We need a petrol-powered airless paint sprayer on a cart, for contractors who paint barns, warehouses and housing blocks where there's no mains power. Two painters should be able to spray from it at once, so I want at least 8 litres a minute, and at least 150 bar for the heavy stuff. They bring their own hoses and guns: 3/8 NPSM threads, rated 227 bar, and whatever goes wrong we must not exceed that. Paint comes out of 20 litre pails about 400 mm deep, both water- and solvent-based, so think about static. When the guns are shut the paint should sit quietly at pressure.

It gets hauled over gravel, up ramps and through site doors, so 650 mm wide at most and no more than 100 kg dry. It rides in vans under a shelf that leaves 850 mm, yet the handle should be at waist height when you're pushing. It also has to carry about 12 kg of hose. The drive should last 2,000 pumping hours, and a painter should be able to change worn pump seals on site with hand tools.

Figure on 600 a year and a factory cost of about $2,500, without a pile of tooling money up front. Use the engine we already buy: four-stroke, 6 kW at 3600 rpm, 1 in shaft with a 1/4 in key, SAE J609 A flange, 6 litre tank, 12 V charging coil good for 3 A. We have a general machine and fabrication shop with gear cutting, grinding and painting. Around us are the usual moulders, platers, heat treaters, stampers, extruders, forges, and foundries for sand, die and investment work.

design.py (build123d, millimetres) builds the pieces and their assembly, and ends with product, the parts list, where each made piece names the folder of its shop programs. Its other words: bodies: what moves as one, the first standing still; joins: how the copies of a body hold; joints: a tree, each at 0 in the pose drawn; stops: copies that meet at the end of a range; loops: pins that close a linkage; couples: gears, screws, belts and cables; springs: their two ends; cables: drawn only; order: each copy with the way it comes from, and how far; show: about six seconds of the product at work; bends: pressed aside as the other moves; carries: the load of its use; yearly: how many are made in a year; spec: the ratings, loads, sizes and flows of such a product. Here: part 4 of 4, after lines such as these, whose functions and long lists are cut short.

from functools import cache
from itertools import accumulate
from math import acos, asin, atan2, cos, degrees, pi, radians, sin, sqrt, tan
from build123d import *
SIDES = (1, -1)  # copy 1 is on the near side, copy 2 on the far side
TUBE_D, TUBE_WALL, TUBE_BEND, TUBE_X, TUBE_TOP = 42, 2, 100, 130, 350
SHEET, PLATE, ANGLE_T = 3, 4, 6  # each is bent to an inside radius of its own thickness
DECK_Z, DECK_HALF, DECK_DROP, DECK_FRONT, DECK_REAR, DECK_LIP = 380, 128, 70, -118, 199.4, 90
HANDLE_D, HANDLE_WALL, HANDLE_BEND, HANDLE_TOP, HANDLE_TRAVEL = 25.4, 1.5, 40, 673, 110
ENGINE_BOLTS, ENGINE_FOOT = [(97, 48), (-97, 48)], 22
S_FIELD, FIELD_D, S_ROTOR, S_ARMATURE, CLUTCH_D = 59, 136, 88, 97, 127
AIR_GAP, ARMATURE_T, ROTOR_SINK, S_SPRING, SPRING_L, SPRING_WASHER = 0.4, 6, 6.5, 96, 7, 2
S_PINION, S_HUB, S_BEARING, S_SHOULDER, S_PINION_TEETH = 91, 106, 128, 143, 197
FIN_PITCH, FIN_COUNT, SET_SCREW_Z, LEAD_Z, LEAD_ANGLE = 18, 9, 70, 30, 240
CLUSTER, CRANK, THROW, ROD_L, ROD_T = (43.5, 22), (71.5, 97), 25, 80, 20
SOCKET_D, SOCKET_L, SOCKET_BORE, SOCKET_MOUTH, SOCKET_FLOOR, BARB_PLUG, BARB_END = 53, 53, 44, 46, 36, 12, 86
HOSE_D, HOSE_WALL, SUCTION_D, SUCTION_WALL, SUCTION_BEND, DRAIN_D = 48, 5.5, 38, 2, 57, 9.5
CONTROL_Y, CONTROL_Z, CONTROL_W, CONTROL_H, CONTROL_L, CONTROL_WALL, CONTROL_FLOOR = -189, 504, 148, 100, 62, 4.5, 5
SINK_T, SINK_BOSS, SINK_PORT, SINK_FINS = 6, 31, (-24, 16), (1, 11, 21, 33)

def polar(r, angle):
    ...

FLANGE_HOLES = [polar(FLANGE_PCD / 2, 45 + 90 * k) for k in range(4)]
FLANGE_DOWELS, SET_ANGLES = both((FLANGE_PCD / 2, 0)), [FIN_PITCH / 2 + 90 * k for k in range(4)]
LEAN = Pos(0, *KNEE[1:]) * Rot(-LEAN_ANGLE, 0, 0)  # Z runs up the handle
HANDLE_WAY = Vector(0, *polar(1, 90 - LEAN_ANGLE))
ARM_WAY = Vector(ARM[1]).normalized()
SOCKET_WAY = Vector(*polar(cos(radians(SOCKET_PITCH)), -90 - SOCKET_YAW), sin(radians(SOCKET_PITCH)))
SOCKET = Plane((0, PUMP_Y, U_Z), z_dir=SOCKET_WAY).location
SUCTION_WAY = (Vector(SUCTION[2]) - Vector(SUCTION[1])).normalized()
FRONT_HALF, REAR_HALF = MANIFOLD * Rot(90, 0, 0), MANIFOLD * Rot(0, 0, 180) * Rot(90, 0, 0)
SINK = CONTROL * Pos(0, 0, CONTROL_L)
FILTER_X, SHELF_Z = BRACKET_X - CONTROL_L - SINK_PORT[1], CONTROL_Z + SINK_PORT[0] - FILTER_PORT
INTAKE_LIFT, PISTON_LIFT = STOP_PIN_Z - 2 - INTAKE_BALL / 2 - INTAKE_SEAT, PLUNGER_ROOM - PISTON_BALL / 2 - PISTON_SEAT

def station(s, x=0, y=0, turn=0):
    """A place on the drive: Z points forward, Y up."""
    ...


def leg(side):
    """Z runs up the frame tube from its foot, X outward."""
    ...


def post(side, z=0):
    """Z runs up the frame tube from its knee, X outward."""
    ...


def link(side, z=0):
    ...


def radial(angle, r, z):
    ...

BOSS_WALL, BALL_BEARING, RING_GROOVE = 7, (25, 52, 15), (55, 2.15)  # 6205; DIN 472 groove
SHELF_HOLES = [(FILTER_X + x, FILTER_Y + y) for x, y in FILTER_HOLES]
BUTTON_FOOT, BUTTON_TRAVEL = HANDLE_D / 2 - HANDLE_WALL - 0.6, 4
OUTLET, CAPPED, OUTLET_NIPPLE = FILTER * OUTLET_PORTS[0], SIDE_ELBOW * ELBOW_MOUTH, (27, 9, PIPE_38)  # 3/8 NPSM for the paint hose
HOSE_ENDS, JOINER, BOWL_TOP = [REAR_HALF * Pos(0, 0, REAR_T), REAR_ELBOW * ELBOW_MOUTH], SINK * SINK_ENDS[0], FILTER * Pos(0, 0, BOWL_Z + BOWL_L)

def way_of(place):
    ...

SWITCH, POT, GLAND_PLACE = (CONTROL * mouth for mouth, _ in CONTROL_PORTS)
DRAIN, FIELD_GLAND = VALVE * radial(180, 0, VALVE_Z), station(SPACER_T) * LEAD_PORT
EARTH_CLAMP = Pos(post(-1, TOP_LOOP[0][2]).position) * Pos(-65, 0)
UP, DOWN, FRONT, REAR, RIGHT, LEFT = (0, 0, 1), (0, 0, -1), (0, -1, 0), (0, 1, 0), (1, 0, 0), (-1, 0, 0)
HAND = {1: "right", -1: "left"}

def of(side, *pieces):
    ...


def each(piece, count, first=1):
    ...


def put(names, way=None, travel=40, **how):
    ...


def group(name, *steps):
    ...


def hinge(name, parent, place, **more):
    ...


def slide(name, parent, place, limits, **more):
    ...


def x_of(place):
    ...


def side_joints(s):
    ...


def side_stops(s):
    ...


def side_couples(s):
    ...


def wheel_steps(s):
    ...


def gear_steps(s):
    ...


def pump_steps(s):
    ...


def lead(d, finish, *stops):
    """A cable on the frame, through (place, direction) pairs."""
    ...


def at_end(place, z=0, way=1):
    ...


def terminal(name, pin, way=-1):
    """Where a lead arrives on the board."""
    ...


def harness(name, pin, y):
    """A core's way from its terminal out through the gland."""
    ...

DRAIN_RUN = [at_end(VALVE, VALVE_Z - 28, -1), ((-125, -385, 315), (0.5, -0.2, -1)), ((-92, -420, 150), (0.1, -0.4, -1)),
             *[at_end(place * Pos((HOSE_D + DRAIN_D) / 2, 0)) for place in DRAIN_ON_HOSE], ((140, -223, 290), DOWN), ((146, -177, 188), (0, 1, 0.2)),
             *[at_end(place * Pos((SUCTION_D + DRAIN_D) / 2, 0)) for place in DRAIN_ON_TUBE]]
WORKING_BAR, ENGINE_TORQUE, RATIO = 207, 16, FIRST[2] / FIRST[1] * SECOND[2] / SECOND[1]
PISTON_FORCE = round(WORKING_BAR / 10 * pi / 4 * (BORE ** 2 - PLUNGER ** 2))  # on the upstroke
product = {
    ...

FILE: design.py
    "joints": [hinge("engine shaft", "frame", station(-20)), hinge("pinion", "frame", station(S_BEARING + BALL_BEARING[2] / 2)),
               slide("armature", "pinion", station(S_HUB + 5), [0, AIR_GAP], holds_by="load"),
               slide("handle", "frame", post(1, TUBE_TOP), [-HANDLE_TRAVEL, 0], holds_by=["Snap button-1", "Handle sleeve-1"],
                     after={f"{HAND[s]} button": -BUTTON_TRAVEL for s in SIDES}),
               *side_joints(1), *side_joints(-1),
               hinge("switch", "frame", SWITCH * radial(0, 0, 9), range=[-20, 0], holds_by=["Switch toggle-1", "Switch-1"]),
               hinge("pressure knob", "frame", POT, range=[-270, 0], holds_by=["Potentiometer shaft-1", "Potentiometer-1"]),
               hinge("drain valve", "frame", DRAIN, range=[0, 90], holds_by=["Drain knob-1", "Drain valve-1"])],
    "bends": [of(s, "Button spring", "Snap button") for s in SIDES],
    "springs": [{"copy": "Release spring-1", "from": ["pinion", station(S_SPRING).position], "to": ["armature", station(S_SPRING + SPRING_L).position]}],
    "stops": [{"joint": "armature", "at": 0, "between": ["Clutch armature-1", "Clutch rotor-1"]},
              {"joint": "armature", "at": AIR_GAP, "between": ["Clutch armature-1", "Splined hub-1"]},
              *side_stops(1), *side_stops(-1), {"joint": "handle", "at": 0, "between": ["Handle washer-1", "Handle sleeve-1"]},
              {"joint": "handle", "at": -HANDLE_TRAVEL, "between": ["Handle-1", "Upper loop-1"]}],
    "loops": [{"between": [f"{HAND[s]} rod", f"{HAND[s]} piston"], "at": link(s).position, "axis": FRONT} for s in SIDES],
    # At the set pressure the field lets go, the spring slides the armature off the rotor, and the pumps stop.
    "couples": [{"follows": "pinion", "drive": "engine shaft", "ratio": 1, "between": ["Clutch armature-1", "Clutch rotor-1"], "friction": True},
                *side_couples(1), *side_couples(-1)],
    "cables": [
        lead(DRAIN_D, "white plastic", *DRAIN_RUN),
        *[lead(2.4, f"{colour} plastic", *harness("J1", pin, 1.3), ((-140, -110, 425 + 3 * pin), (0.5, 1, 0.3)), ((-96, -50 + 3 * pin, 500), RIGHT))
          for pin, colour in enumerate(("red", "black"))],
        *[lead(2.4, "black plastic", *harness("J2", pin, -1.3), ((-100, -134, 402 + 3 * pin), (1, 0, 0)),
               *[at_end(FIELD_GLAND * Pos(0, 2.6 * pin - 1.3), z, -1) for z in (26, -9)],
               at_end(station(S_FIELD) * Pos(*polar(52, LEAD_ANGLE + 6 * pin - 3)))) for pin in (0, 1)],
        *[lead(2, "red plastic", at_end(SWITCH * Pos(0, y), -CONTROL_WALL - 26, -1), terminal("SW1", pin)) for pin, y in enumerate((-9, 9))],
        *[lead(1.5, "blue plastic", at_end(POT * Pos(-17, y), -CONTROL_WALL - 8, -1), terminal("RV1", pin)) for pin, y in enumerate((-6, 0, 6))],
        *[lead(1.5, "grey plastic", at_end(SINK * Pos(x, SINK_PORT[0]), -28, -1), terminal("J3", pin)) for pin, x in enumerate((4, 0, -4))],
        # A bonding lead ties the filter, and so the outlets and the user's hose, to the bolt that carries the earth lead
        lead(3, "green plastic", ((SHELF_HOLES[1][0], SHELF_HOLES[1][1] - 6, SHELF_Z - PLATE - 2), FRONT), ((-165, -345, 410), (0.3, 1, -0.6)),
             ((-146, -120, 392), REAR), ((-140, 20, 400), REAR), ((ENGINE_BOLTS[1][0] - 9, ENGINE_BOLTS[1][1], DECK_Z + ENGINE_FOOT + 3), RIGHT)),
        # The earth lead is 7.6 m long, and lies coiled on the loop
        lead(3, "green plastic", ((ENGINE_BOLTS[1][0], ENGINE_BOLTS[1][1] + 9.5, DECK_Z - SHEET - 8), REAR), ((-90, 190, 355), REAR),
             ((-130, 255, 305), (-1, 0, -0.6)), at_end(EARTH_CLAMP * Pos(0, -12.6), -62))],
    "order": [
        put("Axle-1"), *[put(of(s, "Axle lug"), (s, 0, 0), 130) for s in SIDES], put(each("Arm", 2), ARM_WAY), put(each("Gusset", 2), (0, -1, -1)),
        put("Cross channel-1", FRONT), put(each("Side angle", 2), UP), put("Deck-1", UP, 160), put("Near frame tube-1", RIGHT, 150),
        put("Far frame tube-1", LEFT, 150),
        *[put(of(s, loop), x_of(place(s))) for s in SIDES for loop, place in (("Lower loop", leg), ("Upper loop", post))],
        *[put(of(s, "Foot plug"), -way_of(leg(s))) for s in SIDES],
        group("pinion", put("Pinion shaft-1"), put(["Bearing inner ring-1", "Bearing outer ring-1"], REAR, 60)),
        group("pinion housing", put("Pinion housing-1"), put(each("Cluster needle bearing", 2) + each("Rear needle bearing", 2), FRONT, 20),
              put(each("Flange dowel", 2), REAR, 20),
              put("@pinion", REAR, 160), put("Bearing circlip-1", REAR), put("Small key-3", path=[(6, 0, 0), (0, 40, 0)]), put("Splined hub-1", REAR)),
        group("gearbox", put("Drive housing-1"),
              put(["Pinion needle bearing-1", *each("Cluster needle bearing", 2, 3), *each("Front needle bearing", 2), *each("Case dowel", 2)], REAR, 80),
              put(each("Housing dowel", 4), FRONT, 50), *gear_steps(1), *gear_steps(-1), put("Gasket-1", REAR), put("@pinion housing", REAR, 90),
              put(each("Case screw", 7), REAR),
              put("Long case screw-1", FRONT, 130), put("Clutch armature-1", REAR, 30), put("Release spring-1", REAR, 20),
              put("Spring washer-1", REAR, 10), put("Hub ring-1", REAR, 10)),
        group("engine", put(["Engine-1", "Engine shaft-1", "Fuel tank-1", "Fuel cap-1", "Muffler-1", "Air cleaner-1", "Fan cover-1"]),
              put("Engine key-1", LEFT, 10), put("Thermal spacer-1", FRONT, 100), put("Clutch housing-1", FRONT, 100), put(each("Engine screw", 4), FRONT, 120),
              group("clamp", put("Rotor clamp-1"), put(each("Clamp screw", 2), DOWN)), put("@clamp", FRONT, 60),  # gauged from the flange, then locked
              put("Field gland-1", way_of(FIELD_GLAND), 15), put("Clutch field-1", FRONT, 60),
              *[put(f"Field screw-{k + 1}", way_of(station(0) * radial(a, 0, 0)), 25) for k, a in enumerate(SET_ANGLES)], put("Clutch rotor-1", FRONT),
              put(each("Rotor screw", 4), FRONT),
              put("@gearbox", FRONT, 50), *[put(f"Flange screw-{k + 1}", path=[(0, 28, 0), (x / 2, 0, y / 2)]) for k, (x, y) in enumerate(FLANGE_HOLES)]),
        put("@engine", UP, 300), *[put(of(s, "Engine bolt"), path=[(0, 0, 41), (s * 180, 0, 0)]) for s in SIDES], put(each("Engine washer", 2), DOWN, 20),
        put(each("Engine nut", 2), DOWN, 20), put(each("Mount screw", 2), DOWN),
        *pump_steps(-1), put("Manifold O-ring-1", way_of(FRONT_HALF), 20), *pump_steps(1), put(each("Manifold screw", 4), way_of(FRONT_HALF)),
        put("Front cover-1", FRONT, 50), put(each("Cover screw", 4), FRONT, 50),
        group("barb", put("Hose barb-1"), put("Large O-ring-1", -SOCKET_WAY, 15)),
        group("inlet manifold", put("Inlet tube-1"), put(each("Swivel union", 2), UP), put("Inlet socket-1", SOCKET_WAY), put("@barb", SOCKET_WAY),
              put("Barb circlip-1", SOCKET_WAY, 50), put(each("Union washer", 2), UP, 20)),
        put("@inlet manifold", DOWN, 30),
        group("sensor body", put("Sensor body-1"), put("Pressure sensor-1", RIGHT, 15), put(each("Board spacer", 4), RIGHT, 15), put("Control board-1", RIGHT),
              put(each("Board screw", 4), RIGHT, 20)),
        group("bowl", put("Filter bowl-1"), put("Large O-ring-2", DOWN, 25), put("Bonded seal-8", UP, 20), put("Bowl plug-1", UP, 20)),
        group("control", put("Control housing-1"), put(["Switch-1", "Switch toggle-1"], path=[-way_of(SWITCH) * 34, (-60, 0, 0)]),
              put("Switch guard-1", way_of(SWITCH)),
              put("Switch nut-1", way_of(SWITCH)), put(["Potentiometer-1", "Potentiometer shaft-1"], path=[-way_of(POT) * 25, (-60, 0, 0)]),
              put("Sealing nut-1", way_of(POT), 25),
              put("Pressure knob-1", way_of(POT), 25), put("Cable gland-1", way_of(GLAND_PLACE), 15), put("@sensor body", LEFT),
              put(each("Short body screw", 2) + each("Long body screw", 2), LEFT, 50),
              put("Street elbow-2", REAR, 20), put("Bonded seal-5", FRONT, 20), put("Long nipple-1", FRONT, 20), put("Seal nut-3", FRONT, 30),
              put("Filter base-1", FRONT, 20), put("Filter screen-1", UP), put("Screen spring-1", UP, 20), put("@bowl", UP, 160),
              put("Street elbow-1", LEFT, 20),
              put(each("Bonded seal", 2, 6), FRONT, 20), put(each("Outlet nipple", 2), FRONT, 20), put("Outlet cap-1", FRONT, 30),
              put("Control bracket-1", RIGHT, 130),
              put(each("Control screw", 3), RIGHT, 20), put(each("Control screw", 2, 4), DOWN, 20), put(["Drain valve-1", "Drain knob-1"], DOWN, 20)),
        put("@control", LEFT, 120), put(each("Bracket screw", 3), LEFT, 15),
        *[put(f"Bonded seal-{k}", way_of(end), 10) for k, end in enumerate(HOSE_ENDS, 3)], put("Pressure hose-1", in_place="threaded"),
        group("suction set", put("Suction hose-1"), put("Hose clamp-1", -SOCKET_WAY, 30), put("Hose clamp-2", DOWN, 30), put("Suction tube-1", DOWN, 60),
              put("Strainer-1", SUCTION_WAY),
              put(each("Cable tie", 3), in_place="tied"), put(each("Spring clip", 2), in_place="opened")),
        put("@suction set", path=[SOCKET_WAY * 35, (300, -250, 0)]), put("Earth clamp-1", DOWN, 30),
        group("handle", put("Handle-1"), put("Hose rack-1", -Plane(LEAN).y_dir),
              *[put(of(s, "Button spring", "Snap button"), path=[(s * 6, 0, 0), -HANDLE_WAY * 150]) for s in SIDES],
              put(each("Handle sleeve", 2), -HANDLE_WAY, 140),
              put(each("Handle washer", 2), -HANDLE_WAY, 100), put(each("Spring pin", 2), Plane(LEAN).y_dir)),
        put("@handle", HANDLE_WAY, 140), put(["Sleeve screw-1", "Sleeve screw-4"], Plane(LEAN).y_dir, 15),
        put(each("Sleeve screw", 2, 2), -Plane(LEAN).y_dir, 15),
        *wheel_steps(1), *wheel_steps(-1)],
    "carries": [{"on": ["Hose rack-1"], "newtons": 150}],  # 90 m of filled hose
    "spec": {"size": [585, None, 915], "grams": 100000, "volts": 12,
             "mates": [["Outlet nipple-1", "3/8 NPSM"]],
             "loads": [*[{"in": f"{piece}-1", "bar": WORKING_BAR}
                         for piece in ("Pump cylinder", "Front manifold half", "Rear manifold half", "Sensor body", "Filter base", "Filter bowl")],
                       {"joint": "right piston", "newtons": PISTON_FORCE}, {"joint": "pinion", "newton_metres": ENGINE_TORQUE}],
             "work": [{"drive": "engine shaft", "by": "motor", "out": "right crank", "travel": 360 / RATIO, "rated": 1000 * ENGINE_TORQUE,
                       "newtons": round(sqrt(2) * PISTON_FORCE * THROW)}],  # the peak of both cranks together
             "flows": [{"of": "paint", "bar": WORKING_BAR, "in": (SOCKET * Pos(0, 0, BARB_END - 3)).position,
                        "out": (OUTLET * Pos(0, 0, OUTLET_NIPPLE[0] - 3)).position, "bore": 5,
                        "open": {"right intake ball": INTAKE_LIFT, "right piston ball": PISTON_LIFT},
                        "shut": {"right intake ball": 0, "right piston ball": 0}}]},
    "show": [{"move": {"switch": -20}, "seconds": 0.4}, {"move": {"pressure knob": -200, "drain valve": 90}, "seconds": 0.8},
             {"move": {"engine shaft": 2 * 360 * RATIO}, "seconds": 4, "steady": True}, {"move": {"armature": AIR_GAP}, "seconds": 0.2},
             {"move": {f"{HAND[s]} button": -BUTTON_TRAVEL for s in SIDES}, "seconds": 0.2}, {"move": {"handle": -HANDLE_TRAVEL}, "seconds": 0.8}],
}
